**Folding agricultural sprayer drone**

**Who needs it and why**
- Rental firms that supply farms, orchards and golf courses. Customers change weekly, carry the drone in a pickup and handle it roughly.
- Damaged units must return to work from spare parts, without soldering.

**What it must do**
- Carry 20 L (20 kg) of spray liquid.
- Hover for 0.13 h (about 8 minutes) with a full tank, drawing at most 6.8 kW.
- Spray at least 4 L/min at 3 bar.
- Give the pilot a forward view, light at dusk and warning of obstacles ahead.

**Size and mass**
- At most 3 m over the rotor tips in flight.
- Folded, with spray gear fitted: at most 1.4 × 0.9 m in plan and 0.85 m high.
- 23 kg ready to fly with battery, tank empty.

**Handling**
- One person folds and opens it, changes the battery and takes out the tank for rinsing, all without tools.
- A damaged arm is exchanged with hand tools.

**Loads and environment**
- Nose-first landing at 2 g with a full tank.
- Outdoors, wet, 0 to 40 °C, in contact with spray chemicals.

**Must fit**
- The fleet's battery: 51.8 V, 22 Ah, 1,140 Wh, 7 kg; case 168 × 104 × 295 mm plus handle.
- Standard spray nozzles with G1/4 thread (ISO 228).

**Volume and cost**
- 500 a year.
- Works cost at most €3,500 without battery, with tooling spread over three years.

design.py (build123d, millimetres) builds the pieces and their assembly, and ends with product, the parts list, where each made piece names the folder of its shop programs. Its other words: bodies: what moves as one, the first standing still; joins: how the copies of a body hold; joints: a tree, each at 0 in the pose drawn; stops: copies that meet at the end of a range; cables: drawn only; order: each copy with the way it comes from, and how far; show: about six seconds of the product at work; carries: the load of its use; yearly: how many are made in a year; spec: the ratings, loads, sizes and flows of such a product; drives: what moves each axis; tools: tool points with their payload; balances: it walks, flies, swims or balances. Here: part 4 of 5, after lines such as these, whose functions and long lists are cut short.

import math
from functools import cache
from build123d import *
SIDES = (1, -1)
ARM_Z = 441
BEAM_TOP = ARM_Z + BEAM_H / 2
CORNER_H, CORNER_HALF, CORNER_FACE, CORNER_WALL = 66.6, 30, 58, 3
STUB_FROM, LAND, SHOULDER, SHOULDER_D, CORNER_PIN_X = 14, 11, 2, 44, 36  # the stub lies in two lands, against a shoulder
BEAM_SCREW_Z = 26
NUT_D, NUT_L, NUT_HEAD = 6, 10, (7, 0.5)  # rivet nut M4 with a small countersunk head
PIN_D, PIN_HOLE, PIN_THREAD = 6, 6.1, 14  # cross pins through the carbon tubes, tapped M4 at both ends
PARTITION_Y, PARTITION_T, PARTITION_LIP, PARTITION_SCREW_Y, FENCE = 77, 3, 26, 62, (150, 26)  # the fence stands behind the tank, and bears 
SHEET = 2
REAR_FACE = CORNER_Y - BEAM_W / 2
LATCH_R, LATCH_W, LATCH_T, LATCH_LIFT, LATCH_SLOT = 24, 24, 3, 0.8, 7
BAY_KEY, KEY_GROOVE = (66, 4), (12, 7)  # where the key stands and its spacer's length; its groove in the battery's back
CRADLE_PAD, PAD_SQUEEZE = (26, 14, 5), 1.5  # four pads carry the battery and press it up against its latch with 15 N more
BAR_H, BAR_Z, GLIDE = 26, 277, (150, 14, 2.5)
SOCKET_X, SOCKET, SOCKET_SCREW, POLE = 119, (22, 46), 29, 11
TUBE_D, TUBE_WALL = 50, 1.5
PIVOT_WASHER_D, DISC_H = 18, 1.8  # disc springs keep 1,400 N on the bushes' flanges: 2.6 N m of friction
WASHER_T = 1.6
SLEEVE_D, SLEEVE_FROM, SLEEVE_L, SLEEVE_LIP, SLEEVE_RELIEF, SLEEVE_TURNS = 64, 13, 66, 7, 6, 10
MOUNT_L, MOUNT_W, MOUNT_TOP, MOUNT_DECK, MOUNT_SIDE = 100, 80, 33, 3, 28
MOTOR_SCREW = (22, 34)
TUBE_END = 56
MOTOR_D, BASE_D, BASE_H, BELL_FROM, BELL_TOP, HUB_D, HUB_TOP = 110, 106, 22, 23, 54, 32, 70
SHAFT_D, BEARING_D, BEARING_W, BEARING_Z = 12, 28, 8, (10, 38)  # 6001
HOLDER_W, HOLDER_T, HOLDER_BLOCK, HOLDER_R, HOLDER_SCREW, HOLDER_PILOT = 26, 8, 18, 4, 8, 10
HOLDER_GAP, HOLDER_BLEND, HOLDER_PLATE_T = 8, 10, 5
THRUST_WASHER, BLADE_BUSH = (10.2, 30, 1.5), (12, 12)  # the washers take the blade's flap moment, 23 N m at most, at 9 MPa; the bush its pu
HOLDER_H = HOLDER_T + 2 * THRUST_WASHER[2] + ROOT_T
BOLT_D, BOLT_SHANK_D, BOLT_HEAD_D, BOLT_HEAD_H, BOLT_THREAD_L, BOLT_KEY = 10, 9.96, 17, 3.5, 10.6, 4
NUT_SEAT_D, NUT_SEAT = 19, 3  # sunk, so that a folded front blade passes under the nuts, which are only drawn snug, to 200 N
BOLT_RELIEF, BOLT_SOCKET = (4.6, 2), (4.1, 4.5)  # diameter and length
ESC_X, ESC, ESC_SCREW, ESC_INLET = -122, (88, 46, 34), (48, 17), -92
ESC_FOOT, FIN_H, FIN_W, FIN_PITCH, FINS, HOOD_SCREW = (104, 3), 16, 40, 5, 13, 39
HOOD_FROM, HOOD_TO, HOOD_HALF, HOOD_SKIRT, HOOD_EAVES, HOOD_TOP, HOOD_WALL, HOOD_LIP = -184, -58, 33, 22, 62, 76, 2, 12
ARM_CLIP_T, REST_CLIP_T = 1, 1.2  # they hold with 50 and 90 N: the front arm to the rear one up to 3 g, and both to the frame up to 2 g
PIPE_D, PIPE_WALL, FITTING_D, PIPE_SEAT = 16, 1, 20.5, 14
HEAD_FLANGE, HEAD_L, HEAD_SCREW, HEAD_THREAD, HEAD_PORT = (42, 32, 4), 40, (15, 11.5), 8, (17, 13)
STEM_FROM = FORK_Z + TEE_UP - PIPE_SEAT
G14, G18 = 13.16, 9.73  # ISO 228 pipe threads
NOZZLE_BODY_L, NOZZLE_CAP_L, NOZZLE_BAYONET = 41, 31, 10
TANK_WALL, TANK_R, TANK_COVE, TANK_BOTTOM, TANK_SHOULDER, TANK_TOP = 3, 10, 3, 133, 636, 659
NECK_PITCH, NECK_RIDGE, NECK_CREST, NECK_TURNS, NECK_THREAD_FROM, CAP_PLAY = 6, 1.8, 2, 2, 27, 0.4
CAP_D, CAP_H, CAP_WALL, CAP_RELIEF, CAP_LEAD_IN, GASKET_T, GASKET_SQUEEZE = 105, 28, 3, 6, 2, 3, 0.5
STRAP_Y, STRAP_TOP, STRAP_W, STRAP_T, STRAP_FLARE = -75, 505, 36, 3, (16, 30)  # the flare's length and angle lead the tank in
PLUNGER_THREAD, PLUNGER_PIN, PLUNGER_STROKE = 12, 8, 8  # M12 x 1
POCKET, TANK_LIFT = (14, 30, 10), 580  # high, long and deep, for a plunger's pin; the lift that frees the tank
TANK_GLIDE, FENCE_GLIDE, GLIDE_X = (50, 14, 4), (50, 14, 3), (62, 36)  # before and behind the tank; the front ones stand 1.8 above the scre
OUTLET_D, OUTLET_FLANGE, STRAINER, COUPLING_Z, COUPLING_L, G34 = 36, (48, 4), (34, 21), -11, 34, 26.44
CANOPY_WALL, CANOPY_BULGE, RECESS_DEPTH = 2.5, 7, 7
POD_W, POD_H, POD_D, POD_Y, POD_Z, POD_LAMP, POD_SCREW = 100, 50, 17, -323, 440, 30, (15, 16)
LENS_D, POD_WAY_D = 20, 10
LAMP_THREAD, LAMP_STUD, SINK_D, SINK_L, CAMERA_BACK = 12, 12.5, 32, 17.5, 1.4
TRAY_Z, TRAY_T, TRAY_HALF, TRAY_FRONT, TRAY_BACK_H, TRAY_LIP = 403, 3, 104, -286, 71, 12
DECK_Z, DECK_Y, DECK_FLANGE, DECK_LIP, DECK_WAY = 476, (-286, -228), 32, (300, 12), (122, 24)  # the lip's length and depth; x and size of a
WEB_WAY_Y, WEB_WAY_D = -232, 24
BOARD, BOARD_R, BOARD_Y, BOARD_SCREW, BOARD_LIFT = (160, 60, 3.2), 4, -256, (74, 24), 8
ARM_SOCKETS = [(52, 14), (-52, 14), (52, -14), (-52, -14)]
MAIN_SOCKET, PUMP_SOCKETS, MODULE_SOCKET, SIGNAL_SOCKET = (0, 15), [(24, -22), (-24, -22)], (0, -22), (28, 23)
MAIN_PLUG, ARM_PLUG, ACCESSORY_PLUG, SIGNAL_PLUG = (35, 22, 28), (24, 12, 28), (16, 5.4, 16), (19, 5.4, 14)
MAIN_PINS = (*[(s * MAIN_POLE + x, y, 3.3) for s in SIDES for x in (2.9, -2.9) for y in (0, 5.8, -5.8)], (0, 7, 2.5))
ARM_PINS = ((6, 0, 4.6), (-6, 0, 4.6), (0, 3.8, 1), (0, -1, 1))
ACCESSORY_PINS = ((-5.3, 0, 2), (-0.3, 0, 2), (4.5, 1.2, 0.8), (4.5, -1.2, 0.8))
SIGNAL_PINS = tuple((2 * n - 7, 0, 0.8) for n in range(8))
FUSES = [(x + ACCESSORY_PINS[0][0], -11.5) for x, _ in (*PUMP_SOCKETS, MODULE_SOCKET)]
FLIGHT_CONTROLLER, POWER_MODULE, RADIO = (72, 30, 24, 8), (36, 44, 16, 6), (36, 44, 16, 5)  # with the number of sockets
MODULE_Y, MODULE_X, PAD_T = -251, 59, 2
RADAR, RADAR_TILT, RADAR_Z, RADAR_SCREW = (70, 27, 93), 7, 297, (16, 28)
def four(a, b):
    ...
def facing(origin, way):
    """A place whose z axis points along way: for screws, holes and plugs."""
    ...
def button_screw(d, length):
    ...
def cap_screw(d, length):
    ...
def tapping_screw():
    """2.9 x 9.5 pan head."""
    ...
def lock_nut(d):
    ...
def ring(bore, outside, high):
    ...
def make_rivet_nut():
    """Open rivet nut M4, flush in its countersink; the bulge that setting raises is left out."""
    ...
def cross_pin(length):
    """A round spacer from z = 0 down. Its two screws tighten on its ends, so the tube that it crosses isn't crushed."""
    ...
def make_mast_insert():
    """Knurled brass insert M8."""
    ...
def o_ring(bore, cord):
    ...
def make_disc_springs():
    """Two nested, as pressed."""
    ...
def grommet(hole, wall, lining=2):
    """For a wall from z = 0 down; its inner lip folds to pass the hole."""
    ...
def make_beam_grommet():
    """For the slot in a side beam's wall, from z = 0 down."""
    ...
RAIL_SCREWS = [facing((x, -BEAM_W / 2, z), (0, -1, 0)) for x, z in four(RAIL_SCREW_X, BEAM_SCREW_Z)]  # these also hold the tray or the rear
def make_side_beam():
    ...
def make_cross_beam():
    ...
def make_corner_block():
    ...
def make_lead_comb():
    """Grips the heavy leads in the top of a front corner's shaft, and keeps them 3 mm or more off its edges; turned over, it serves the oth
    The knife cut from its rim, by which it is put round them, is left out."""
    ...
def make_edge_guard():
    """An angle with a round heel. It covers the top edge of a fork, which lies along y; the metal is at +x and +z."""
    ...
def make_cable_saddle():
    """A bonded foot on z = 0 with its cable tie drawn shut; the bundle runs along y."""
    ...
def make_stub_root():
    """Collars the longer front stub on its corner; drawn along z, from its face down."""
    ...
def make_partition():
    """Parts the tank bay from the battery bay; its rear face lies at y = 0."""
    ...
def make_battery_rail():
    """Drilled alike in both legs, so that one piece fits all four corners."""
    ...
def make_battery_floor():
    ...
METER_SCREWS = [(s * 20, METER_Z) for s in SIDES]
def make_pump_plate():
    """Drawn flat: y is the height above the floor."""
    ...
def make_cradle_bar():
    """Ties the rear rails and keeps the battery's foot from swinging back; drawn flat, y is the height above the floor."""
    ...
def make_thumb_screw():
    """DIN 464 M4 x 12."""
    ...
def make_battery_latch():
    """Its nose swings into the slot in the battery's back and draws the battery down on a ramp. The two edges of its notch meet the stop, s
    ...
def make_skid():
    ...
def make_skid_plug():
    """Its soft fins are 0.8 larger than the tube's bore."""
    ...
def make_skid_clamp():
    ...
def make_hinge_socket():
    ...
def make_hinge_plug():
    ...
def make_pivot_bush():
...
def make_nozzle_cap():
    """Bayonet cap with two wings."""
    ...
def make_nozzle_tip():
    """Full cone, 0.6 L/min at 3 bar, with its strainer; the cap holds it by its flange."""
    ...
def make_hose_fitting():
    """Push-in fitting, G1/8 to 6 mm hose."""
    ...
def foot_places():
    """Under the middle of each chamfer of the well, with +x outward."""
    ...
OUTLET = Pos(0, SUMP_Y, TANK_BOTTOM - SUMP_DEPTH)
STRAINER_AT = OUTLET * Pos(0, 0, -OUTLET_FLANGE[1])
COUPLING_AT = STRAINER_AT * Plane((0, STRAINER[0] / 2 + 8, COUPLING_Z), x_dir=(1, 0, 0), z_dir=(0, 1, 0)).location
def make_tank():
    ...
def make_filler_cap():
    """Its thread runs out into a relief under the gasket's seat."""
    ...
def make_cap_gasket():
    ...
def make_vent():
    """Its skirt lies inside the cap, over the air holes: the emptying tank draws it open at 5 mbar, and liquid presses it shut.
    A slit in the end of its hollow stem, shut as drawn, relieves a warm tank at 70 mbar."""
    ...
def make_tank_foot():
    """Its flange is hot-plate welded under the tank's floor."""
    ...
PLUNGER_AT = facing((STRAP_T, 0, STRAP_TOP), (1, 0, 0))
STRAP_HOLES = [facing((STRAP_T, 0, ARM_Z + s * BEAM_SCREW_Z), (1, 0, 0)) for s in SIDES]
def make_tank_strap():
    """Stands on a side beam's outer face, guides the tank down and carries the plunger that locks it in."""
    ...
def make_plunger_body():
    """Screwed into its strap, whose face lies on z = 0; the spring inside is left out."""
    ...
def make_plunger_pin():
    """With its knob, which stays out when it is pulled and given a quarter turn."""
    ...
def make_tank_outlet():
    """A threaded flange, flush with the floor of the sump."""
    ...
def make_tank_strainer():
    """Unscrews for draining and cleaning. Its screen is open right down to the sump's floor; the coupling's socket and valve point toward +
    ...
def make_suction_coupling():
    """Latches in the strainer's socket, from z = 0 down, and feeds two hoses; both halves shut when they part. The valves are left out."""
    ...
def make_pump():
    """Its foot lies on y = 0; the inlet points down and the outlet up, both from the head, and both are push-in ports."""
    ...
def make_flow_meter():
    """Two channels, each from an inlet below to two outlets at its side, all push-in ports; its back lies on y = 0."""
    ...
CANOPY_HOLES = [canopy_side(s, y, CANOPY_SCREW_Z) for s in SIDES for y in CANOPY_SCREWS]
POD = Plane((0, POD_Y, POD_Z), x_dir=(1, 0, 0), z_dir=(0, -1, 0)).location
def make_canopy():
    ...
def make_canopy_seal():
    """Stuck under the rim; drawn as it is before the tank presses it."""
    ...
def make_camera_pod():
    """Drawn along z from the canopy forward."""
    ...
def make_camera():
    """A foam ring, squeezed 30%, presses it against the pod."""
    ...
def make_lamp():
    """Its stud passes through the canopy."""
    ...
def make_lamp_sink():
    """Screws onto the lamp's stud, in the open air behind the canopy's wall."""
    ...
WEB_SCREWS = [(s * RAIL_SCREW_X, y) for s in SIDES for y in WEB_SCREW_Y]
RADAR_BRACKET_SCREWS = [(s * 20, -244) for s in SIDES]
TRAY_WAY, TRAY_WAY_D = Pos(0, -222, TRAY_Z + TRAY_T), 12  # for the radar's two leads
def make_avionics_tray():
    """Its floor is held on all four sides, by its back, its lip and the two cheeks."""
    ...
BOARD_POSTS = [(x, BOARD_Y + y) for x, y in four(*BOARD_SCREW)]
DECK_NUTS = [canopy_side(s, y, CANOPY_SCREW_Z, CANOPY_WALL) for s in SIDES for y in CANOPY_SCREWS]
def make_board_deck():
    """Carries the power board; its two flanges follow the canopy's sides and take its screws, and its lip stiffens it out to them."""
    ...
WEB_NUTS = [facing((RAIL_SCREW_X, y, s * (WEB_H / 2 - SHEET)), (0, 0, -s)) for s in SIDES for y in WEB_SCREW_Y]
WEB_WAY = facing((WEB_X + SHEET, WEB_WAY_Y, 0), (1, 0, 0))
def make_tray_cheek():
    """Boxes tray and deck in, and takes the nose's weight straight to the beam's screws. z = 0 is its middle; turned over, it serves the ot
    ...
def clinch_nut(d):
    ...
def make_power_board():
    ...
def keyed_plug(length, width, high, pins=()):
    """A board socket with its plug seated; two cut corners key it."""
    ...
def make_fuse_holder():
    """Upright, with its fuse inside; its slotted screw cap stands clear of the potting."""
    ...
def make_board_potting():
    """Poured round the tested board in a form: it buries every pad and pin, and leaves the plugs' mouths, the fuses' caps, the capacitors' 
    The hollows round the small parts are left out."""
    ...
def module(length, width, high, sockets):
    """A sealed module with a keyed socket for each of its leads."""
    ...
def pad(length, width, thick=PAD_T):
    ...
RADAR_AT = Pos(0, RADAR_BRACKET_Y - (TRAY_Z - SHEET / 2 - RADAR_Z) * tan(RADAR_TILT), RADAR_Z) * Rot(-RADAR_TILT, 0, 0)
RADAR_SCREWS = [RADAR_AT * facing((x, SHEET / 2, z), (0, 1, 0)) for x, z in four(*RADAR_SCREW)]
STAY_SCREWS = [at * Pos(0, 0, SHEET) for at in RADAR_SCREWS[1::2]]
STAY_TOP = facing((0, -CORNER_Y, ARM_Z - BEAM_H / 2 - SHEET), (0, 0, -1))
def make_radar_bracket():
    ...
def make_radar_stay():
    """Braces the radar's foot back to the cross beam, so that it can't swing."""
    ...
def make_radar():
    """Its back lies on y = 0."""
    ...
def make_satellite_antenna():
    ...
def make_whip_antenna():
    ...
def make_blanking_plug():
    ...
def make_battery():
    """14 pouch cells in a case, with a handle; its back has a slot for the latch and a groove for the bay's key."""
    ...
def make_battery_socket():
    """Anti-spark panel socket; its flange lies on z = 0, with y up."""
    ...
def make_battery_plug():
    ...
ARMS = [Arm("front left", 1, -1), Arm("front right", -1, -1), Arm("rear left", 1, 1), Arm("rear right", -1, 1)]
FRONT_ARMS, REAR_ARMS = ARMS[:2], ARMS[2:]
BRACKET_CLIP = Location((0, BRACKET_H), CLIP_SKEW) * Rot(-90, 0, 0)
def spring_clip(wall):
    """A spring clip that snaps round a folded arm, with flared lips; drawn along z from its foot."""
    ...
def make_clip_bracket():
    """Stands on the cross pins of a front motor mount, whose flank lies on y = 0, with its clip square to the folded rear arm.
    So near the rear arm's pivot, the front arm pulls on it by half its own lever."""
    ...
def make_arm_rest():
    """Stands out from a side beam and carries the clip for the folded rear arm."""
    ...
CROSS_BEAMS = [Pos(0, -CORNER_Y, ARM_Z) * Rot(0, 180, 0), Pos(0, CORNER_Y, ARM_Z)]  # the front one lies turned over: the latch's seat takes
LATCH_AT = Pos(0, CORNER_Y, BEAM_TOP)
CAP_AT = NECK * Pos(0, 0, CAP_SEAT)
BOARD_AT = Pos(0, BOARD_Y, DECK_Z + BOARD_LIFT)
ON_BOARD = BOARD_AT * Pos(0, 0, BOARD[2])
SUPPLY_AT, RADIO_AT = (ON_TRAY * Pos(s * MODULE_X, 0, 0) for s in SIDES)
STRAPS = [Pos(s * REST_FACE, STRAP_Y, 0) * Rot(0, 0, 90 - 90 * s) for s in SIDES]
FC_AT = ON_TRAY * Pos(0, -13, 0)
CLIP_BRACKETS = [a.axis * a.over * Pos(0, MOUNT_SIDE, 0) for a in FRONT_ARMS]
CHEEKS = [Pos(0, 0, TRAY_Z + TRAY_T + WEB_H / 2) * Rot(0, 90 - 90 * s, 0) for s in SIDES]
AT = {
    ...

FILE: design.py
    "Front arm tube": [a.axis for a in FRONT_ARMS],
    "Rear arm tube": [a.axis for a in REAR_ARMS],
    "Mount pin": [a.axis * at for a in ARMS for at in LOCATORS[::2]],
    "Shock cord": [a.axis for a in ARMS],
    "Tube grommet": [a.axis * at for a in ARMS for at in TUBE_WAYS],
    "Motor mount": [a.axis for a in ARMS],
    "Pinch screw, thread lock": [a.axis * s for a in ARMS for s in PINCH_SCREWS],
    "Locating screw, thread lock": [a.axis * a.over * at * Pos(0, 0, SHEET * (a.front and at.position.Y > 0)) for a in ARMS for at in LOCATORS],
    "Clip bracket": CLIP_BRACKETS,
    "Arm clip": [at * BRACKET_CLIP for at in CLIP_BRACKETS],
    "Clip bolt": [at * BRACKET_CLIP * Pos(0, 0, ARM_CLIP_T) for at in CLIP_BRACKETS],
    "Clip nut": [at * BRACKET_CLIP * facing((0, 0, -SHEET), (0, 0, -1)) for at in CLIP_BRACKETS],
    "End guard": [a.axis * Pos(TUBE_END, 0, 0) * Plane.YZ.location for a in ARMS],
    "Motor plate": [a.axis * Pos(0, 0, MOUNT_TOP) for a in ARMS],
    "Motor controller": [a.motor * Pos(ESC_X, 0, 0) for a in ARMS],
    "Controller nut": [a.axis * facing((x, y, MOUNT_TOP), (0, 0, -1)) for a in ARMS for x, y in ESC_SCREWS],
    "Controller screw, thread lock": [a.motor * Pos(x, y, ESC_FOOT[1]) for a in ARMS for x, y in ESC_SCREWS],
    "Controller hood": [a.axis for a in ARMS],
    "Hood screw, thread lock": [a.axis * Pos(x, y, HOOD_TOP) for a in ARMS for x, y in HOOD_SCREWS],
    "Band clamp": [a.axis * Pos(HOOD_FROM - HOOD_LIP / 2, 0, 0) for a in ARMS],
    "Motor base": [a.motor for a in ARMS],
    "Motor stator": [a.motor for a in ARMS],
    "Motor rotor": [a.motor for a in ARMS],
    "Motor bearing outer ring": [a.motor * Pos(0, 0, z) for a in ARMS for z in BEARING_Z],
    "Motor bearing inner ring": [a.motor * Pos(0, 0, z) for a in ARMS for z in BEARING_Z],
    "Motor screw, thread lock": [a.axis * facing((x, y, MOUNT_TOP - MOUNT_DECK), (0, 0, -1)) for a in ARMS for x, y in four(*MOTOR_SCREW)],
    "Blade holder": [a.holder for a in ARMS],
    "Holder plate": [a.holder * Pos(0, 0, HOLDER_H) for a in ARMS],
    "Holder screw, thread lock": [a.holder * Pos(x, y, HOLDER_H + HOLDER_PLATE_T) for a in ARMS for x, y in four(HOLDER_SCREW, HOLDER_SCREW)],
    "Blade bolt": [at * Pos(0, 0, HOLDER_H + HOLDER_PLATE_T) for a in ARMS for at in a.bolts],
    "Blade washer": [at * Pos(0, 0, z) for a in ARMS for at in a.bolts for z in (HOLDER_T, HOLDER_H - THRUST_WASHER[2])],
    "Blade bush": [at for a in ARMS for at in a.blades],
    "Blade nut washer": [at * Pos(0, 0, NUT_SEAT - WASHER_T) for a in ARMS for at in a.bolts],
    "Blade nut": [at * facing((0, 0, NUT_SEAT - WASHER_T), (0, 0, -1)) for a in ARMS for at in a.bolts],
    "Propeller blade CCW": [at for a in ARMS if a.spin > 0 for at in a.blades],
    "Propeller blade CW": [at for a in ARMS if a.spin < 0 for at in a.blades],
    "Hanger head": [a.head for a in ARMS],
    "Hanger screw, thread lock": [a.axis * s * Pos(0, 0, HEAD_FLANGE[2]) for a in ARMS for s in HEAD_TAPS],
    "Hose fitting": [a.head * HEAD_INLET for a in ARMS],
    "Hanger stem": [a.axis * Pos(0, 0, STEM_FROM) for a in ARMS],
    "Fork tee": [a.tee for a in ARMS],
    "Fork pipe": [a.tee * at * Pos(0, 0, length - PIPE_SEAT) for a in ARMS for at, length in TEE_LEGS[1:]],
    "Fork elbow": [at for a in ARMS for at in a.elbows],
    "Nozzle O-ring": [at * Pos(0, 0, SEAL_SEAT[1] / 2) for a in ARMS for at in a.nozzles],
    "Nozzle body": [at for a in ARMS for at in a.nozzles],
    "Nozzle cap": [at * Pos(0, 0, -NOZZLE_BODY_L) for a in ARMS for at in a.nozzles],
    "Nozzle tip": [at * Pos(0, 0, -NOZZLE_BODY_L - NOZZLE_CAP_L) for a in ARMS for at in a.nozzles],
    "Tank": [Pos()],
    "Tank foot": foot_places(),
    "Tank outlet": [OUTLET],
    "Tank strainer": [STRAINER_AT],
    "Suction coupling": [COUPLING_AT],
    "Tank glide": [Pos(x, -REAR_FACE, ARM_Z + z) * Rot(-90, 0, 0) for x, z in four(GLIDE_X[0], BEAM_SCREW_Z)],
    "Fence glide": [Pos(s * GLIDE_X[1], PARTITION_Y - PARTITION_T, BEAM_TOP + FENCE[1] - 8) * Rot(90, 0, 0) for s in SIDES],
    "Tank strap": STRAPS,
    "Strap screw, thread lock": [at * hole for at in STRAPS for hole in STRAP_HOLES],
    "Plunger body": [at * PLUNGER_AT for at in STRAPS],
    "Plunger pin": [at * PLUNGER_AT for at in STRAPS],
    "Cap gasket": [CAP_AT * Pos(0, 0, -GASKET_T)],
    "Filler cap": [CAP_AT],
    "Cap vent": [CAP_AT * Pos(0, 0, CAP_WALL)],
    "Avionics tray": [Pos()],
    "Tray grommet": [TRAY_WAY],
    "Tray cheek": CHEEKS,
    "Cheek nut": [at * n for at in CHEEKS for n in WEB_NUTS],
    "Cheek grommet": [at * WEB_WAY for at in CHEEKS],
    "Cheek screw, thread lock": [facing((x, y, TRAY_Z), (0, 0, -1)) for x, y in WEB_SCREWS],
    "Tray screw, thread lock": [CROSS_BEAMS[0] * n * Pos(0, 0, TRAY_T + SHEET) for n in RAIL_SCREWS],
    "Radar bracket": [Pos()],
    "Bracket bolt": [Pos(x, y, TRAY_Z + TRAY_T) for x, y in RADAR_BRACKET_SCREWS],
    "Bracket nut": [facing((x, y, TRAY_Z - SHEET), (0, 0, -1)) for x, y in RADAR_BRACKET_SCREWS],
    "Radar stay": [Pos()],
    "Stay screw, thread lock": [STAY_TOP],
    "Radar": [RADAR_AT * Pos(0, -SHEET / 2, 0)],
    "Radar screw, nylon patch": RADAR_SCREWS[::2] + STAY_SCREWS,
    "Damping pad": [FC_AT],
    "Flight controller": [FC_AT * Pos(0, 0, PAD_T)],
    "Module pad": [SUPPLY_AT, RADIO_AT],
    "Power module": [SUPPLY_AT * Pos(0, 0, PAD_T)],
    "Radio receiver": [RADIO_AT * Pos(0, 0, PAD_T)],
    "Deck screw, thread lock": [Pos(x, y, DECK_Z + SHEET) for x, y in WEB_SCREWS],
    "Board deck": [Pos()],
    "Deck grommet": [Pos(s * DECK_WAY[0], sum(DECK_Y) / 2, DECK_Z + SHEET) for s in SIDES],
    "Board standoff": [Pos(x, y, DECK_Z) for x, y in BOARD_POSTS],
    "Deck nut": [at * Pos(0, 0, -SHEET) * Rot(180, 0, 0) for at in DECK_NUTS],
    "Power board": [BOARD_AT],
    "Board screw, thread lock": [ON_BOARD * Pos(x, y) for x, y in four(*BOARD_SCREW)],
    "Arm plug": [ON_BOARD * Pos(x, y) for x, y in ARM_SOCKETS],
    "Main plug": [ON_BOARD * Pos(MAIN_SOCKET)],
    "Pump fuse": [ON_BOARD * Pos(at) for at in FUSES[:2]],
    "Module fuse": [ON_BOARD * Pos(FUSES[2])],
    "Signal plug": [ON_BOARD * Pos(SIGNAL_SOCKET)],
    "Board potting": [BOARD_AT],
    "Accessory plug": [ON_BOARD * Pos(x, y) for x, y in (*PUMP_SOCKETS, MODULE_SOCKET)],
    "Canopy": [Pos()],
    "Canopy screw, nylon patch": CANOPY_HOLES,
    "Camera pod": [POD],
    "Camera": [POD],
    "Lamp": [POD * Pos(s * POD_LAMP, 0) for s in SIDES],
    "Lamp heat sink": [POD * facing((s * POD_LAMP, 0, -CANOPY_WALL), (0, 0, -1)) for s in SIDES],
    "Camera pad": [POD],
    "Canopy seal": [Pos()],
    "Pod screw": [POD * facing((x, y, -CANOPY_WALL), (0, 0, -1)) for x, y in four(*POD_SCREW)],
}

if __name__ == "__main__":
    assembly = Compound(children=[
        *[at * make_side_beam() for at in AT["Side beam"]],  # Side beam
        *[at * make_cross_beam() for at in AT["Cross beam"]],  # Cross beam
        *[at * make_corner_block() for at in AT["Corner block"]],  # Corner block
        *[at * button_screw(4, 8) for at in AT["Cross beam screw, thread lock"]],  # Cross beam screw, thread lock
        *[at * button_screw(4, 8) for at in AT["Side beam screw, thread lock"]],  # Side beam screw, thread lock
        *[at * button_screw(4, 12) for at in AT["Skid clamp screw, thread lock"]],  # Skid clamp screw, thread lock
        *[at * make_rivet_nut() for at in AT["Beam rivet nut"]],  # Beam rivet nut
        *[at * make_beam_grommet() for at in AT["Beam grommet"]],  # Beam grommet
        *[at * grommet(SHOULDER_D, SHOULDER, 1) for at in AT["Corner grommet"]],  # Corner grommet
        *[at * make_edge_guard() for at in AT["Edge guard"]],  # Edge guard
        *[at * make_lead_comb() for at in AT["Lead comb"]],  # Lead comb
        *[at * make_cable_saddle() for at in AT["Cable saddle"]],  # Cable saddle
        *[at * make_arm_rest() for at in AT["Arm rest"]],  # Arm rest
        *[at * spring_clip(REST_CLIP_T) for at in AT["Rest clip"]],  # Rest clip
        *[at * button_screw(4, 10) for at in AT["Rest screw, thread lock"]],  # Rest screw, thread lock
        *[at * button_screw(4, 10) for at in AT["Rest bolt"]],  # Rest bolt
        *[at * lock_nut(4) for at in AT["Rest nut"]],  # Rest nut
        *[at * make_skid() for at in AT["Skid"]],  # Skid
        *[at * make_skid_clamp() for at in AT["Skid clamp"]],  # Skid clamp
        *[at * make_skid_plug() for at in AT["Skid plug"]],  # Skid plug
        *[at * cap_screw(5, 40) for at in AT["Skid bolt"]],  # Skid bolt
        *[at * lock_nut(5) for at in AT["Skid nut"]],  # Skid nut
        AT["Partition"][0] * make_partition(),  # Partition-1
        *[at * button_screw(4, 10) for at in AT["Partition screw, thread lock"]],  # Partition screw, thread lock
        *[at * button_screw(4, 12) for at in AT["Partition bolt"]],  # Partition bolt
        *[at * make_battery_rail() for at in AT["Battery rail"]],  # Battery rail
        *[at * button_screw(4, 10) for at in AT["Rail bolt"]],  # Rail bolt
        *[at * lock_nut(4) for at in AT["Rail nut"]],  # Rail nut
        *[at * button_screw(4, 10) for at in AT["Rail screw, thread lock"]],  # Rail screw, thread lock
        AT["Cradle bar"][0] * make_cradle_bar(),  # Cradle bar-1
        *[at * pad(*GLIDE) for at in AT["Glide strip"]],  # Glide strip
        AT["Battery floor"][0] * make_battery_floor(),  # Battery floor-1
        *[at * button_screw(4, 10) for at in AT["Floor bolt"]],  # Floor bolt
        *[at * lock_nut(4) for at in AT["Floor nut"]],  # Floor nut
        *[at * pad(*CRADLE_PAD) for at in AT["Cradle pad"]],  # Cradle pad
        AT["Key spacer"][0] * ring(4.3, 8, BAY_KEY[1]),  # Key spacer-1
        AT["Key screw, thread lock"][0] * cap_screw(4, 12),  # Key screw, thread lock-1
        AT["Latch stop screw, thread lock"][0] * cap_screw(4, 8),  # Latch stop screw, thread lock-1
        AT["Battery"][0] * make_battery(),  # Battery-1
        AT["Latch washer"][0] * ring(4.3, 9, LATCH_LIFT),  # Latch washer-1
        AT["Battery latch"][0] * make_battery_latch(),  # Battery latch-1
        AT["Latch screw"][0] * make_thumb_screw(),  # Latch screw-1
        AT["Battery socket"][0] * make_battery_socket(),  # Battery socket-1
        *[at * button_screw(3, 8) for at in AT["Socket screw, thread lock"]],  # Socket screw, thread lock
        AT["Battery plug"][0] * make_battery_plug(),  # Battery plug-1
        AT["Pump plate"][0] * make_pump_plate(),  # Pump plate-1
        *[at * make_pump() for at in AT["Pump"]],  # Pump
        AT["Flow meter"][0] * make_flow_meter(),  # Flow meter-1
        *[at * button_screw(4, 8) for at in AT["Pump screw, thread lock"]],  # Pump screw, thread lock
        *[at * make_stub_root() for at in AT["Stub root"]],  # Stub root
        *[at * cap_screw(4, 50) for at in AT["Root screw, thread lock"]],  # Root screw, thread lock
        *[at * make_front_stub() for at in AT["Front stub"]],  # Front stub
        *[at * make_rear_stub() for at in AT["Rear stub"]],  # Rear stub
        *[at * cross_pin(2 * CORNER_HALF) for at in AT["Stub pin"]],  # Stub pin
        *[at * make_hinge_socket() for at in AT["Hinge socket"]],  # Hinge socket
        *[at * button_screw(4, 10) for at in AT["Stub screw, thread lock"]],  # Stub screw, thread lock
        *[at * cap_screw(4, 50) for at in AT["Corner pinch screw, thread lock"]],  # Corner pinch screw, thread lock
        *[at * make_root_socket() for at in AT["Root socket"]],  # Root socket
        *[at * make_root_plug() for at in AT["Root plug"]],  # Root plug
        *[at * make_hose_union() for at in AT["Hose union"]],  # Hose union
        *[at * make_mast_insert() for at in AT["Mast insert"]],  # Mast insert
        *[at * make_satellite_antenna() for at in AT["Satellite antenna"]],  # Satellite antenna
        *[at * make_whip_antenna() for at in AT["Whip antenna"]],  # Whip antenna
        *[at * make_blanking_plug() for at in AT["Blanking plug"]],  # Blanking plug
        *[at * cap_screw(6, 70) for at in AT["Pivot bolt"]],  # Pivot bolt
        *[at * ring(6.4, PIVOT_WASHER_D, WASHER_T) for at in AT["Ear washer"]],  # Ear washer
        *[at * make_disc_springs() for at in AT["Pivot spring"]],  # Pivot spring
        *[at * lock_nut(6) for at in AT["Pivot nut"]],  # Pivot nut
        *[at * make_pivot_bush() for at in AT["Pivot bush"]],  # Pivot bush
        *[at * make_hinge_plug() for at in AT["Hinge plug"]],  # Hinge plug
        *[at * cross_pin(TUBE_D) for at in AT["Plug pin"]],  # Plug pin
        *[at * make_lock_sleeve() for at in AT["Lock sleeve"]],  # Lock sleeve
        *[at * o_ring(49, 2.5) for at in AT["Sleeve O-ring"]],  # Sleeve O-ring
        *[at * button_screw(4, 10) for at in AT["Arm screw, thread lock"]],  # Arm screw, thread lock
        *[at * make_front_arm_tube() for at in AT["Front arm tube"]],  # Front arm tube
        *[at * make_rear_arm_tube() for at in AT["Rear arm tube"]],  # Rear arm tube
        *[at * cross_pin(2 * MOUNT_SIDE) for at in AT["Mount pin"]],  # Mount pin
        *[at * make_shock_cord() for at in AT["Shock cord"]],  # Shock cord
        *[at * make_tube_grommet() for at in AT["Tube grommet"]],  # Tube grommet
        *[at * make_motor_mount() for at in AT["Motor mount"]],  # Motor mount
        *[at * cap_screw(4, 25) for at in AT["Pinch screw, thread lock"]],  # Pinch screw, thread lock
        *[at * button_screw(4, 10) for at in AT["Locating screw, thread lock"]],  # Locating screw, thread lock
        *[at * spring_clip(ARM_CLIP_T) for at in AT["Arm clip"]],  # Arm clip
        *[at * make_clip_bracket() for at in AT["Clip bracket"]],  # Clip bracket
        *[at * button_screw(4, 10) for at in AT["Clip bolt"]],  # Clip bolt
        *[at * lock_nut(4) for at in AT["Clip nut"]],  # Clip nut
        *[at * make_end_guard() for at in AT["End guard"]],  # End guard
        *[at * make_motor_plate() for at in AT["Motor plate"]],  # Motor plate
        *[at * make_motor_controller() for at in AT["Motor controller"]],  # Motor controller
        *[at * clinch_nut(3) for at in AT["Controller nut"]],  # Controller nut
        *[at * button_screw(3, 8) for at in AT["Controller screw, thread lock"]],  # Controller screw, thread lock
        *[at * make_controller_hood() for at in AT["Controller hood"]],  # Controller hood
        *[at * button_screw(3, 12) for at in AT["Hood screw, thread lock"]],  # Hood screw, thread lock
        *[at * make_band_clamp() for at in AT["Band clamp"]],  # Band clamp
        *[at * make_motor_base() for at in AT["Motor base"]],  # Motor base
        *[at * make_motor_stator() for at in AT["Motor stator"]],  # Motor stator
        *[at * make_motor_rotor() for at in AT["Motor rotor"]],  # Motor rotor
        *[at * ring(17.7, BEARING_D, BEARING_W) for at in AT["Motor bearing outer ring"]],  # Motor bearing outer ring
        *[at * ring(SHAFT_D, 17.1, BEARING_W) for at in AT["Motor bearing inner ring"]],  # Motor bearing inner ring
        *[at * cap_screw(4, 16) for at in AT["Motor screw, thread lock"]],  # Motor screw, thread lock
        *[at * make_blade_holder() for at in AT["Blade holder"]],  # Blade holder
        *[at * make_holder_plate() for at in AT["Holder plate"]],  # Holder plate
        *[at * button_screw(4, 40) for at in AT["Holder screw, thread lock"]],  # Holder screw, thread lock
        *[at * make_blade_bolt() for at in AT["Blade bolt"]],  # Blade bolt
        *[at * ring(*THRUST_WASHER) for at in AT["Blade washer"]],  # Blade washer
        *[at * make_blade_bush() for at in AT["Blade bush"]],  # Blade bush
        *[at * ring(6.4, PIVOT_WASHER_D, WASHER_T) for at in AT["Blade nut washer"]],  # Blade nut washer
        *[at * lock_nut(6) for at in AT["Blade nut"]],  # Blade nut
        *[at * make_blade_ccw() for at in AT["Propeller blade CCW"]],  # Propeller blade CCW
        *[at * make_blade_cw() for at in AT["Propeller blade CW"]],  # Propeller blade CW
        *[at * make_hanger_head() for at in AT["Hanger head"]],  # Hanger head
        *[at * cap_screw(3, 10) for at in AT["Hanger screw, thread lock"]],  # Hanger screw, thread lock
        *[at * make_hose_fitting() for at in AT["Hose fitting"]],  # Hose fitting
        *[at * make_hanger_stem() for at in AT["Hanger stem"]],  # Hanger stem
        *[at * make_fork_tee() for at in AT["Fork tee"]],  # Fork tee
        *[at * make_fork_pipe() for at in AT["Fork pipe"]],  # Fork pipe
        *[at * make_fork_elbow() for at in AT["Fork elbow"]],  # Fork elbow
        *[at * o_ring(13, 1.5) for at in AT["Nozzle O-ring"]],  # Nozzle O-ring
        *[at * make_nozzle_body() for at in AT["Nozzle body"]],  # Nozzle body
        *[at * make_nozzle_cap() for at in AT["Nozzle cap"]],  # Nozzle cap
        *[at * make_nozzle_tip() for at in AT["Nozzle tip"]],  # Nozzle tip
        AT["Tank"][0] * make_tank(),  # Tank-1
        *[at * make_tank_foot() for at in AT["Tank foot"]],  # Tank foot
        AT["Tank outlet"][0] * make_tank_outlet(),  # Tank outlet-1
        AT["Tank strainer"][0] * make_tank_strainer(),  # Tank strainer-1
        AT["Suction coupling"][0] * make_suction_coupling(),  # Suction coupling-1
        *[at * pad(*TANK_GLIDE) for at in AT["Tank glide"]],  # Tank glide
        *[at * pad(*FENCE_GLIDE) for at in AT["Fence glide"]],  # Fence glide
        *[at * make_tank_strap() for at in AT["Tank strap"]],  # Tank strap
        *[at * button_screw(4, 12) for at in AT["Strap screw, thread lock"]],  # Strap screw, thread lock
        *[at * make_plunger_body() for at in AT["Plunger body"]],  # Plunger body
        *[at * make_plunger_pin() for at in AT["Plunger pin"]],  # Plunger pin
        AT["Cap gasket"][0] * make_cap_gasket(),  # Cap gasket-1
        AT["Filler cap"][0] * make_filler_cap(),  # Filler cap-1
        AT["Cap vent"][0] * make_vent(),  # Cap vent-1
        AT["Avionics tray"][0] * make_avionics_tray(),  # Avionics tray-1
        AT["Tray grommet"][0] * grommet(TRAY_WAY_D, TRAY_T),  # Tray grommet-1
        *[at * make_tray_cheek() for at in AT["Tray cheek"]],  # Tray cheek
        *[at * clinch_nut(4) for at in AT["Cheek nut"]],  # Cheek nut
        *[at * grommet(WEB_WAY_D, SHEET) for at in AT["Cheek grommet"]],  # Cheek grommet
        *[at * button_screw(4, 8) for at in AT["Cheek screw, thread lock"]],  # Cheek screw, thread lock
        *[at * button_screw(4, 16) for at in AT["Tray screw, thread lock"]],  # Tray screw, thread lock
        AT["Radar bracket"][0] * make_radar_bracket(),  # Radar bracket-1
        *[at * button_screw(4, 12) for at in AT["Bracket bolt"]],  # Bracket bolt
        *[at * lock_nut(4) for at in AT["Bracket nut"]],  # Bracket nut
        AT["Radar stay"][0] * make_radar_stay(),  # Radar stay-1
        AT["Stay screw, thread lock"][0] * button_screw(4, 10),  # Stay screw, thread lock-1
        AT["Radar"][0] * make_radar(),  # Radar-1
        *[at * button_screw(3, 8) for at in AT["Radar screw, nylon patch"]],  # Radar screw, nylon patch
        AT["Damping pad"][0] * pad(*FLIGHT_CONTROLLER[:2]),  # Damping pad-1
        AT["Flight controller"][0] * module(*FLIGHT_CONTROLLER),  # Flight controller-1
        *[at * pad(*RADIO[:2]) for at in AT["Module pad"]],  # Module pad
        AT["Power module"][0] * module(*POWER_MODULE),  # Power module-1
        AT["Radio receiver"][0] * module(*RADIO),  # Radio receiver-1
        *[at * button_screw(4, 6) for at in AT["Deck screw, thread lock"]],  # Deck screw, thread lock
        AT["Board deck"][0] * make_board_deck(),  # Board deck-1
        *[at * grommet(DECK_WAY[1], SHEET) for at in AT["Deck grommet"]],  # Deck grommet
        *[at * ring(3, 4.2, BOARD_LIFT) for at in AT["Board standoff"]],  # Board standoff
        *[at * clinch_nut(3) for at in AT["Deck nut"]],  # Deck nut
        AT["Power board"][0] * make_power_board(),  # Power board-1
        *[at * button_screw(3, 8) for at in AT["Board screw, thread lock"]],  # Board screw, thread lock
        *[at * keyed_plug(*ARM_PLUG, ARM_PINS) for at in AT["Arm plug"]],  # Arm plug
        AT["Main plug"][0] * keyed_plug(*MAIN_PLUG, MAIN_PINS),  # Main plug-1
        *[at * make_fuse_holder() for at in AT["Pump fuse"]],  # Pump fuse
        AT["Module fuse"][0] * make_fuse_holder(),  # Module fuse-1
        AT["Signal plug"][0] * keyed_plug(*SIGNAL_PLUG, SIGNAL_PINS),  # Signal plug-1
        AT["Board potting"][0] * make_board_potting(),  # Board potting-1
        *[at * keyed_plug(*ACCESSORY_PLUG, ACCESSORY_PINS) for at in AT["Accessory plug"]],  # Accessory plug
        AT["Canopy"][0] * make_canopy(),  # Canopy-1
        *[at * button_screw(3, 8) for at in AT["Canopy screw, nylon patch"]],  # Canopy screw, nylon patch
        AT["Camera pod"][0] * make_camera_pod(),  # Camera pod-1
        AT["Camera"][0] * make_camera(),  # Camera-1
        *[at * make_lamp() for at in AT["Lamp"]],  # Lamp
        *[at * make_lamp_sink() for at in AT["Lamp heat sink"]],  # Lamp heat sink
        AT["Camera pad"][0] * ring(POD_WAY_D + 1, LENS_D - 1, PAD_T),  # Camera pad-1
        AT["Canopy seal"][0] * make_canopy_seal(),  # Canopy seal-1
        *[at * tapping_screw() for at in AT["Pod screw"]],  # Pod screw
    ])

BLACK, ANODISED, RED, STEEL, CARBON = "#1b1b1c plastic", "black anodised", "#e8141c plastic", "stainless steel", "#202022 plastic"
NYLON, ALUMINIUM, PROFILE, PLATE = "PA6-GF30", "aluminium 6061-T6", "aluminium 6063-T6", "aluminium 5052-H32"
MOTOR = "brushless outrunner motor 10015, 100 rpm/V, 14S, 4 kW peak, sensorless, with two sealed 6001 bearings"
NOZZLE = "full-cone spray nozzle G1/4 with anti-drip valve and bayonet cap, 0.6 L/min at 3 bar"
COUPLING = "screw-in tank strainer G3/4, 50 mesh, with FKM O-ring and a latching dry-break quick coupling to two 12 mm push-in ports"
PLUNGER = "indexing plunger M12 x 1 with locking patch, 8 mm pin, 8 mm stroke, with lock-out"


def made(name, material, finish, **more):
    return {name: {"folder": name.lower().replace(" ", "_"), "material": material, "finish": finish, **more}}


def unit(name, what, material, finish, grams, **more):
    return {name: {"bought": what, "material": material, "finish": finish, "grams": grams, **more}}


def standard(what, *names):
    stainless = {"material": "stainless steel A2", "finish": STEEL} if what.startswith(("ISO", "TAPPING")) else {}
    return {name: {"bought": what, **stainless} for name in names}


def thread(male, d, pitch, at, length):
    """From a place down its z axis."""
    return {"male": male, "d": d, "pitch": pitch, "from": list(at.position), "to": list((at * Pos(0, 0, -length)).position)}


def tapped(d, places, length):
    return [thread(False, d, {3: 0.5, 4: 0.7, 5: 0.8, 6: 1, 8: 1.25}[d], at, length) for at in places]


MAST_THREAD = [thread(True, 8, 1.25, Pos(), 8)]
PIECES = {
    **made("Side beam", PROFILE, ANODISED),
    **made("Cross beam", PROFILE, ANODISED),
    **made("Corner block", ALUMINIUM, ANODISED),
    **made("Stub root", NYLON, BLACK),
    **made("Skid", ALUMINIUM, "#2a2a2c paint"),
    **made("Skid clamp", ALUMINIUM, ANODISED),
    **made("Partition", PLATE, ANODISED),
    **made("Battery rail", PROFILE, "aluminium"),
    **made("Battery floor", PLATE, "aluminium"),
    **made("Cradle bar", PLATE, "aluminium"),
    **made("Battery latch", PLATE, "aluminium"),
    **made("Pump plate", PLATE, "aluminium"),
    **made("Hinge socket", NYLON, BLACK),
    **made("Hinge plug", NYLON, BLACK),
    **made("Lock sleeve", ALUMINIUM, ANODISED),
    **made("Motor mount", ALUMINIUM, "aluminium"),
    **made("Motor plate", PLATE, ANODISED),
    **made("Controller hood", NYLON, "#2b2b2d plastic"),
    **made("End guard", NYLON, BLACK),
    **made("Clip bracket", PLATE, ANODISED),
    **made("Arm rest", PLATE, ANODISED),
    **made("Blade holder", ALUMINIUM, ANODISED),
    **made("Holder plate", ALUMINIUM, ANODISED),
    **made("Blade bolt", "alloy steel 42CrMo4", "zinc", threads=[thread(True, 6, 1, Pos(0, 0, -BOLT_SHANK - BOLT_RELIEF[1]), BOLT_THREAD_L - BOLT_RELIEF[1])]),
    **made("Hanger head", NYLON, BLACK),
    **made("Hanger stem", PROFILE, ANODISED),
    **made("Fork tee", NYLON, BLACK),
    **made("Fork pipe", PROFILE, ANODISED),
    **made("Fork elbow", NYLON, BLACK),
    **made("Tank", "HDPE", "#f2f2f0 plastic"),
    **made("Tank foot", "HDPE", BLACK),
    **made("Tank strap", PLATE, ANODISED, threads=[thread(False, PLUNGER_THREAD, 1, PLUNGER_AT, STRAP_T)]),
    **made("Filler cap", "PP", "#28282a plastic"),
    **made("Cap gasket", "rubber EPDM", "black rubber"),
    **made("Canopy", "ASA", RED),
    **made("Camera pod", "ASA", "#333335 plastic"),
    **made("Avionics tray", PLATE, ANODISED),
    **made("Board deck", PLATE, ANODISED),
    **made("Radar bracket", PLATE, ANODISED),
    **made("Power board", "FR4", "black"),
    **made("Tray cheek", PLATE, ANODISED),
    **made("Radar stay", PLATE, ANODISED),
    **made("Lead comb", "rubber EPDM", "black rubber"),
    **unit("Front stub", "carbon fibre tube 50 x 47", "carbon fibre", CARBON, 70),
    **unit("Rear stub", "carbon fibre tube 50 x 47, short", "carbon fibre", CARBON, 43),
    **unit("Front arm tube", "carbon fibre tube 50 x 47 x 400", "carbon fibre", CARBON, 140),
    **unit("Rear arm tube", "carbon fibre tube 50 x 47 x 477", "carbon fibre", CARBON, 167),
    **unit("Motor base", MOTOR, "aluminium", ANODISED, 105, threads=tapped(4, [Pos(x, y, 10) for x, y in four(*MOTOR_SCREW)], 10)),
    **unit("Motor stator", MOTOR, "copper", "copper", 385),
    **unit("Motor rotor", MOTOR, "steel", ANODISED, 245, threads=tapped(4, [Pos(x, y, HUB_TOP) for x, y in four(HOLDER_SCREW, HOLDER_SCREW)], 12)),
    **unit("Motor bearing outer ring", MOTOR, "steel", "steel", 15),
    **unit("Motor bearing inner ring", MOTOR, "steel", "steel", 7),
    **unit("Motor controller", "field-oriented motor controller (ESC), 14S, 80 A lasting, 120 A peak, potted", "aluminium", "#3a3a3c paint", 140,
           threads=tapped(3, [Pos(x - ESC_X, y, ESC[2]) for x, y in HOOD_SCREWS], 9)),
    **unit("Propeller blade CCW", "folding propeller blade 36 x 11 inch, CCW", "carbon-filled nylon", "#303032 plastic", 110),
    **unit("Propeller blade CW", "folding propeller blade 36 x 11 inch, CW", "carbon-filled nylon", "#303032 plastic", 110),
    **unit("Band clamp", "stainless band clamp 40-60 x 9", "stainless steel", STEEL, 11, flexible=True),
    **unit("Nozzle body", NOZZLE, "acetal", BLACK, 22, threads=[thread(True, G14, 1.337, Pos(0, 0, 9), 9)]),
    **unit("Nozzle cap", NOZZLE, "acetal", "#5c9a1e plastic", 8),
    **unit("Nozzle tip", NOZZLE, "acetal", "#b8601c plastic", 1),
    **unit("Hose fitting", "push-in fitting G1/8 with captive O-ring, 6 mm hose", "PBT", BLACK, 5, threads=[thread(True, G18, 0.907, Pos(), 7)]),
    **unit("Pump", "brushless diaphragm pump, 14S, 150 W, 5 L/min, with its driver, push-in ports 12 and 8 mm", "nylon", "#6d6d70 plastic", 330,
           threads=tapped(4, [facing((x, 0, 45 + z), (0, 1, 0)) for x, z in four(20, 25)], 7)),
    **unit("Flow meter", "two-channel turbine flow meter with empty sensing, 5 V, push-in ports 8 mm", "acetal", BLACK, 70,
           threads=tapped(4, [facing((x, 0, 0), (0, 1, 0)) for x, _ in METER_SCREWS], 8)),
    **unit("Tank outlet", "spin-weld tank flange G3/4", "HDPE", BLACK, 7, threads=[thread(False, G34, 1.814, Pos(0, 0, TANK_WALL), TANK_WALL + OUTLET_FLANGE[1])]),
    **unit("Tank strainer", COUPLING, "PP", BLACK, 24, threads=[thread(True, G34, 1.814, Pos(0, 0, TANK_WALL + OUTLET_FLANGE[1]), TANK_WALL + OUTLET_FLANGE[1])]),
    **unit("Suction coupling", COUPLING, "PP", BLACK, 18),
    **unit("Plunger body", PLUNGER, "stainless steel", STEEL, 13, threads=[thread(True, PLUNGER_THREAD, 1, Pos(), STRAP_T)]),
    **unit("Plunger pin", PLUNGER, "stainless steel", STEEL, 15),
    **unit("Arm clip", "plastic-coated spring clip for 50 mm tube, 25 x 1", "spring steel", BLACK, 31, flexible=True),
    **unit("Rest clip", "plastic-coated spring clip for 50 mm tube, 25 x 1.2", "spring steel", BLACK, 37, flexible=True),
    **unit("Shock cord", "shock cord 3 x 110 with a crimped eye and a cable tie", "rubber in a polyester braid", "black rubber", 2),
    **unit("Root socket", "sealed keyed in-line power socket with two signal pins and a mounting eye, 6 mm contacts, 60 A lasting, 120 A peak", "nylon", "#e0b020 plastic", 10),
    **unit("Root plug", "sealed keyed latching in-line power plug with two signal pins, 6 mm contacts, 60 A lasting, 120 A peak", "nylon", "#e0b020 plastic", 9),
    **unit("Hose union", "push-in reducing union 8 to 6 mm with FKM seals and a mounting eye", "PBT", BLACK, 5),
    **unit("Cap vent", "two-way umbrella vent valve 20 mm for a 6 mm hole, opens inward at 5 mbar and outward at 70", "fluorosilicone rubber", "black rubber", 1),
    **unit("Battery", "lithium polymer battery 14S 51.8 V 22 Ah 1140 Wh, 20C, in a hard case, with protection circuit, current sensor and thermistor", "cells in a PC-ABS case", "#d8d8d6 plastic", 7000),
    **unit("Battery socket", "sealed anti-spark panel socket QS12 with two data pins, 250 A lasting, 400 A peak", "nylon", BLACK, 55,
           threads=tapped(3, [facing((0, s * SOCKET_SCREW, 0), (0, 0, -1)) for s in SIDES], 5)),
    **unit("Battery plug", "sealed anti-spark plug QS12 with two data pins, 250 A lasting, 400 A peak, on the battery's leads", "nylon", BLACK, 45),
    # Each board connector is one piece with its seated plug; only the socket is soldered to the board
    **unit("Main plug", "sealed polarised two-pole power socket and plug, 12 mm contacts, 250 A lasting, 400 A peak", "nylon", BLACK, 72),
    **{name: {"bought": f"sealed upright fuse holder 5 x 20 with screw cap, and ceramic fuse {amps} A that breaks 1,500 A at 150 V DC", "material": "PBT", "finish": BLACK, "grams": 5}
       for name, amps in (("Pump fuse", 5), ("Module fuse", 2))},
    **unit("Arm plug", "sealed keyed power socket and plug with two signal pins, 6 mm contacts, 60 A lasting, 120 A peak", "nylon", "#e0b020 plastic", 18),
    **unit("Accessory plug", "sealed keyed power socket and plug with two signal pins, 15 A", "nylon", "#e0b020 plastic", 3),
    **unit("Signal plug", "sealed keyed signal socket and plug, 8 ways at 2 mm", "nylon", BLACK, 2),
    **unit("Board potting", "two-part silicone potting compound, flame-retardant", "silicone", BLACK, 95),
    **unit("Flight controller", "agricultural flight controller with IMU, barometer and GNSS receiver, 5 V 3 W, IP67", "aluminium", "#55585c paint", 85),
    **unit("Power module", "power module, 14S to 12 V 3 A and 5 V 3 A, with switched lamp outputs, IP67", "aluminium", ANODISED, 40),
    **unit("Radio receiver", "2.4 GHz control and video radio, 12 V 4 W, with outside antennas, IP67", "ABS", BLACK, 35),
    **unit("Damping pad", "self-adhesive damping foam 72 x 30", "foam", "grey foam", 1),
    **unit("Module pad", "self-adhesive foam tape 36 x 44", "foam", "grey foam", 1),
    **unit("Radar", "24 GHz obstacle radar, 12 V 3 W", "ASA", "#242426 plastic", 110, threads=tapped(3, [facing((x, 0, z), (0, 1, 0)) for x, z in four(*RADAR_SCREW)], 8)),
    **unit("Camera", "camera module 720p, 120 degrees, 12 V 1 W", "glass", "#0c0c10 plastic", 9),
    **unit("Lamp", "LED lamp module 450 lm, 12 V 4 W, M12 stud with locking patch", "aluminium", "chrome", 10, threads=[thread(True, LAMP_THREAD, 1, Pos(), LAMP_STUD)]),
    **unit("Lamp heat sink", "finned screw-on heat sink 32 mm, M12 x 1", "aluminium", ANODISED, 13, threads=[thread(False, LAMP_THREAD, 1, Pos(0, 0, SINK_L), SINK_L)]),
    **unit("Camera pad", "self-adhesive foam ring 19 x 11 x 2", "foam", "grey foam", 0.1),
    **unit("Canopy seal", "self-adhesive closed-cell EPDM foam strip 15 x 10", "foam", "grey foam", 7),
    **unit("Satellite antenna", "helical GNSS antenna, M8 stud with locking patch", "ASA", BLACK, 25, threads=MAST_THREAD),
    **unit("Whip antenna", "2.4 GHz whip antenna, M8 stud with locking patch", "TPU", BLACK, 12, threads=MAST_THREAD),
    **unit("Blanking plug", "nylon blanking plug M8", "nylon", BLACK, 1, threads=MAST_THREAD),
    **unit("Beam rivet nut", "rivet nut M4, small countersunk head", "aluminium", "aluminium", 0.6, threads=tapped(4, [Pos()], NUT_L)),
    **{name: {"bought": f"round spacer 6 x {length}, tapped M4 both ends, hard anodised", "material": "aluminium", "finish": ANODISED, "grams": round(0.06 * length, 1),
              "threads": tapped(4, [Pos(), facing((0, 0, -length), (0, 0, -1))], PIN_THREAD)}
       for name, length in (("Stub pin", 2 * CORNER_HALF), ("Plug pin", TUBE_D), ("Mount pin", 2 * MOUNT_SIDE))},
    **unit("Latch screw", "knurled thumb screw DIN 464 M4 x 12 with nylon locking patch", "stainless steel", STEEL, 8, threads=[thread(True, 4, 0.7, Pos(), 12)]),
    **unit("Glide strip", "self-adhesive nylon glide strip 150 x 14 x 2.5", "PA6", BLACK, 6),
    **unit("Tank glide", "self-adhesive nylon glide pad 50 x 14 x 4", "PA6", BLACK, 3),
    **unit("Fence glide", "self-adhesive nylon glide pad 50 x 14 x 3", "PA6", BLACK, 2.3),
    **unit("Skid plug", "finned rubber plug for 25 x 1.5 tube", "rubber EPDM", "black rubber", 5),
    **unit("Key spacer", "nylon spacer sleeve 8 x 4.3 x 4", "PA6", BLACK, 0.2),
    **unit("Tube grommet", "open rubber grommet for a 28 mm hole in 1.5 mm wall", "rubber EPDM", "black rubber", 1),
    **unit("Beam grommet", "open rubber grommet for a 50 x 32 slot in 1.5 mm wall", "rubber EPDM", "black rubber", 2),
    **unit("Tray grommet", "open rubber grommet for a 12 mm hole in 3 mm wall", "rubber EPDM", "black rubber", 1),
    **unit("Cheek grommet", "open rubber grommet for a 24 mm hole in 2 mm wall", "rubber EPDM", "black rubber", 1),
    **unit("Deck grommet", "open rubber grommet for a 24 mm hole in 2 mm wall, for a pump's lead", "rubber EPDM", "black rubber", 1),
    **unit("Corner grommet", "open rubber grommet for a 44 mm hole in 2 mm wall", "rubber EPDM", "black rubber", 2),
    **unit("Edge guard", "self-adhesive nylon edge guard, angle 11.5 x 6.5 x 1.5, 10 long", "PA6", BLACK, 0.3),
    **unit("Cable saddle", "bond-on cable saddle 12 x 20 with a 4.8 mm tie", "PA66", BLACK, 1),
    **unit("Cradle pad", "self-adhesive firm foam pad 26 x 14 x 5", "foam", "grey foam", 0.4),
    **standard("ISO7380 M4x6", "Deck screw, thread lock"),
    **standard("ISO7380 M4x8", "Cross beam screw, thread lock", "Side beam screw, thread lock", "Pump screw, thread lock", "Cheek screw, thread lock"),
    **standard("ISO7380 M4x10", "Partition screw, thread lock", "Rail bolt", "Rail screw, thread lock", "Floor bolt", "Rest screw, thread lock", "Stub screw, thread lock",
               "Stay screw, thread lock", "Locating screw, thread lock", "Arm screw, thread lock", "Rest bolt", "Clip bolt"),
    **standard("ISO7380 M4x12", "Skid clamp screw, thread lock", "Strap screw, thread lock", "Bracket bolt", "Partition bolt"),
    **standard("ISO7380 M4x16", "Tray screw, thread lock"),
    **standard("ISO7380 M4x40", "Holder screw, thread lock"),
    **standard("ISO4762 M4x8", "Latch stop screw, thread lock"),
    **standard("ISO4762 M4x12", "Key screw, thread lock"),
    **standard("ISO7380 M3x8", "Socket screw, thread lock", "Radar screw, nylon patch", "Board screw, thread lock", "Canopy screw, nylon patch", "Controller screw, thread lock"),
    **standard("ISO7380 M3x12", "Hood screw, thread lock"),
    **standard("ISO4762 M3x10", "Hanger screw, thread lock"),
    **standard("ISO4762 M4x16", "Motor screw, thread lock"),
    **standard("ISO4762 M4x25", "Pinch screw, thread lock"),
    **standard("ISO4762 M4x50", "Root screw, thread lock", "Corner pinch screw, thread lock"),
    **standard("ISO4762 M5x40", "Skid bolt"),
    **standard("ISO4762 M6x70", "Pivot bolt"),
    **standard("ISO10511 M4", "Rail nut", "Floor nut", "Bracket nut", "Rest nut", "Clip nut"),
    **standard("ISO7040 M5", "Skid nut"),
    **standard("ISO7040 M6", "Pivot nut", "Blade nut"),
    **unit("Blade nut washer", "washer DIN 9021, 6.4 x 18 x 1.6, under a blade's nut", "stainless steel", STEEL, 2.8),
    **standard("NYLON M4", "Latch washer"),
    **unit("Pivot bush", "flanged plastic plain bush 6 x 8 x 8, flange 12 x 1", "PA66", BLACK, 0.4),
    **unit("Ear washer", "washer DIN 9021, 6.4 x 18 x 1.6", "stainless steel", STEEL, 2.8),
    **unit("Pivot spring", "two nested disc springs 18 x 6.2 x 0.8", "stainless steel", STEEL, 2.8),
    **standard("ORING 49x2.5", "Sleeve O-ring"),
    **standard("ORING 13x1.5", "Nozzle O-ring"),
    **standard("INSERT M8x8", "Mast insert"),
    **unit("Blade washer", "plain thrust washer 10.2 x 30 x 1.5, filled acetal", "acetal", BLACK, 1.4),
    **unit("Blade bush", "wrapped plain bush 10 x 12 x 12, PTFE-lined stainless steel", "stainless steel", STEEL, 3),
    **standard("TAPPING 2.9x9.5", "Pod screw"),
    **standard("STANDOFF M3x8", "Board standoff"),
    **standard("CLINCH M3", "Deck nut", "Controller nut"),
    **standard("CLINCH M4", "Cheek nut"),
}


def copies(name, picks=None):
    return [f"{name}-{n + 1}" for n in (range(len(AT[name])) if picks is None else picks)]


def share(name, k, parts=4):
    """Which copies of a piece belong to arm k, or to the kth of so many parts."""
    each = len(AT[name]) // parts
    return range(k * each, (k + 1) * each)


def own(name, k, parts=4):
    return copies(name, share(name, k, parts))


def spot(at):
    return [round(v, 3) for v in at.position]


def way(at, direction=(0, 0, 1)):
    return [round(v, 6) for v in (at * Pos(direction)).position - at.position]


def tube_of(k, kind):
    return f"{'Front' if k < 2 else 'Rear'} {kind}-{k % 2 + 1}"


def blades_of(k):
    return own(f"Propeller blade {'CCW' if ARMS[k].spin > 0 else 'CW'}", k // 2, 2)


# Bodies and joints
ON_ARM = ["Hinge plug", "Pivot bush", "Plug pin", "Arm screw, thread lock", "Mount pin", "Shock cord", "Tube grommet", "Motor mount", "Pinch screw, thread lock", "Locating screw, thread lock",
          "End guard", "Motor plate", "Motor controller", "Controller nut", "Controller screw, thread lock", "Controller hood",
          "Hood screw, thread lock", "Band clamp", "Motor base", "Motor stator", "Motor bearing outer ring", "Motor screw, thread lock", "Hanger head",
          "Hanger screw, thread lock", "Hose fitting", "Hanger stem", "Fork tee", "Fork pipe", "Fork elbow", "Nozzle O-ring", "Nozzle body", "Nozzle cap", "Nozzle tip"]
ON_ROTOR = ["Motor rotor", "Motor bearing inner ring", "Blade holder", "Holder plate", "Holder screw, thread lock", "Blade bolt", "Blade washer",
            "Blade nut washer", "Blade nut"]
UP, DOWN, AHEAD, ASTERN, OUTWARD, INWARD = (0, 0, 1), (0, 0, -1), (0, -1, 0), (0, 1, 0), (1, 0, 0), (-1, 0, 0)
SLEEVE_TRAVEL = 360 * SLEEVE_TURNS
INSERTS = [(0, 1), (2, 3), (4,), (5,)]  # by arm; the lower hole of a rear socket stays open as a drain
bodies = {"frame": ["Side beam-1"], "tank": ["Tank-1", *copies("Tank foot"), "Tank outlet-1", "Tank strainer-1"], "coupling": ["Suction coupling-1"],
          "left plunger": ["Plunger pin-1"], "right plunger": ["Plunger pin-2"], "cap": ["Filler cap-1", "Cap gasket-1", "Cap vent-1"], "latch": ["Battery latch-1"]}
joints = [{"name": "tank lift", "type": "slide", "on": "frame", "moves": "tank", "at": spot(OUTLET), "axis": UP, "range": [0, TANK_LIFT], "comes_out": True,
           "after": {"left plunger": PLUNGER_STROKE, "right plunger": PLUNGER_STROKE, "suction coupling": 20}, "holds_by": ["Plunger pin-1", "Tank-1"]},
          {"name": "suction coupling", "type": "slide", "on": "tank", "moves": "coupling", "at": spot(COUPLING_AT), "axis": ASTERN, "range": [0, 20], "loose": True,
           "holds_by": ["Tank strainer-1", "Suction coupling-1"]},
          {"name": "filler cap", "type": "screw", "on": "tank", "moves": "cap", "at": spot(CAP_AT), "axis": way(CAP_AT), "pitch": NECK_PITCH, "range": [0, 1620], "comes_out": True},
          {"name": "battery latch", "type": "hinge", "on": "frame", "moves": "latch", "at": spot(LATCH_AT), "axis": UP, "range": [0, 90], "holds_by": ["Latch washer-1", "Battery latch-1"]}]
stops = [{"joint": "tank lift", "at": 0, "between": ["Tank-1", "Side beam-1"]},
         *[{"joint": "battery latch", "at": at, "between": ["Battery latch-1", "Latch stop screw, thread lock-1"]} for at in (0, 90)]]

for n, name in enumerate(("left plunger", "right plunger")):
    pair, at = [f"Plunger body-{n + 1}", f"Plunger pin-{n + 1}"], AT["Plunger pin"][n]
    joints += [{"name": name, "type": "slide", "on": "frame", "moves": name, "at": spot(at), "axis": way(at), "range": [0, PLUNGER_STROKE], "holds_by": pair}]
    stops += [{"joint": name, "at": end, "between": pair} for end in (0, PLUNGER_STROKE)]
drives, spread = [], {}
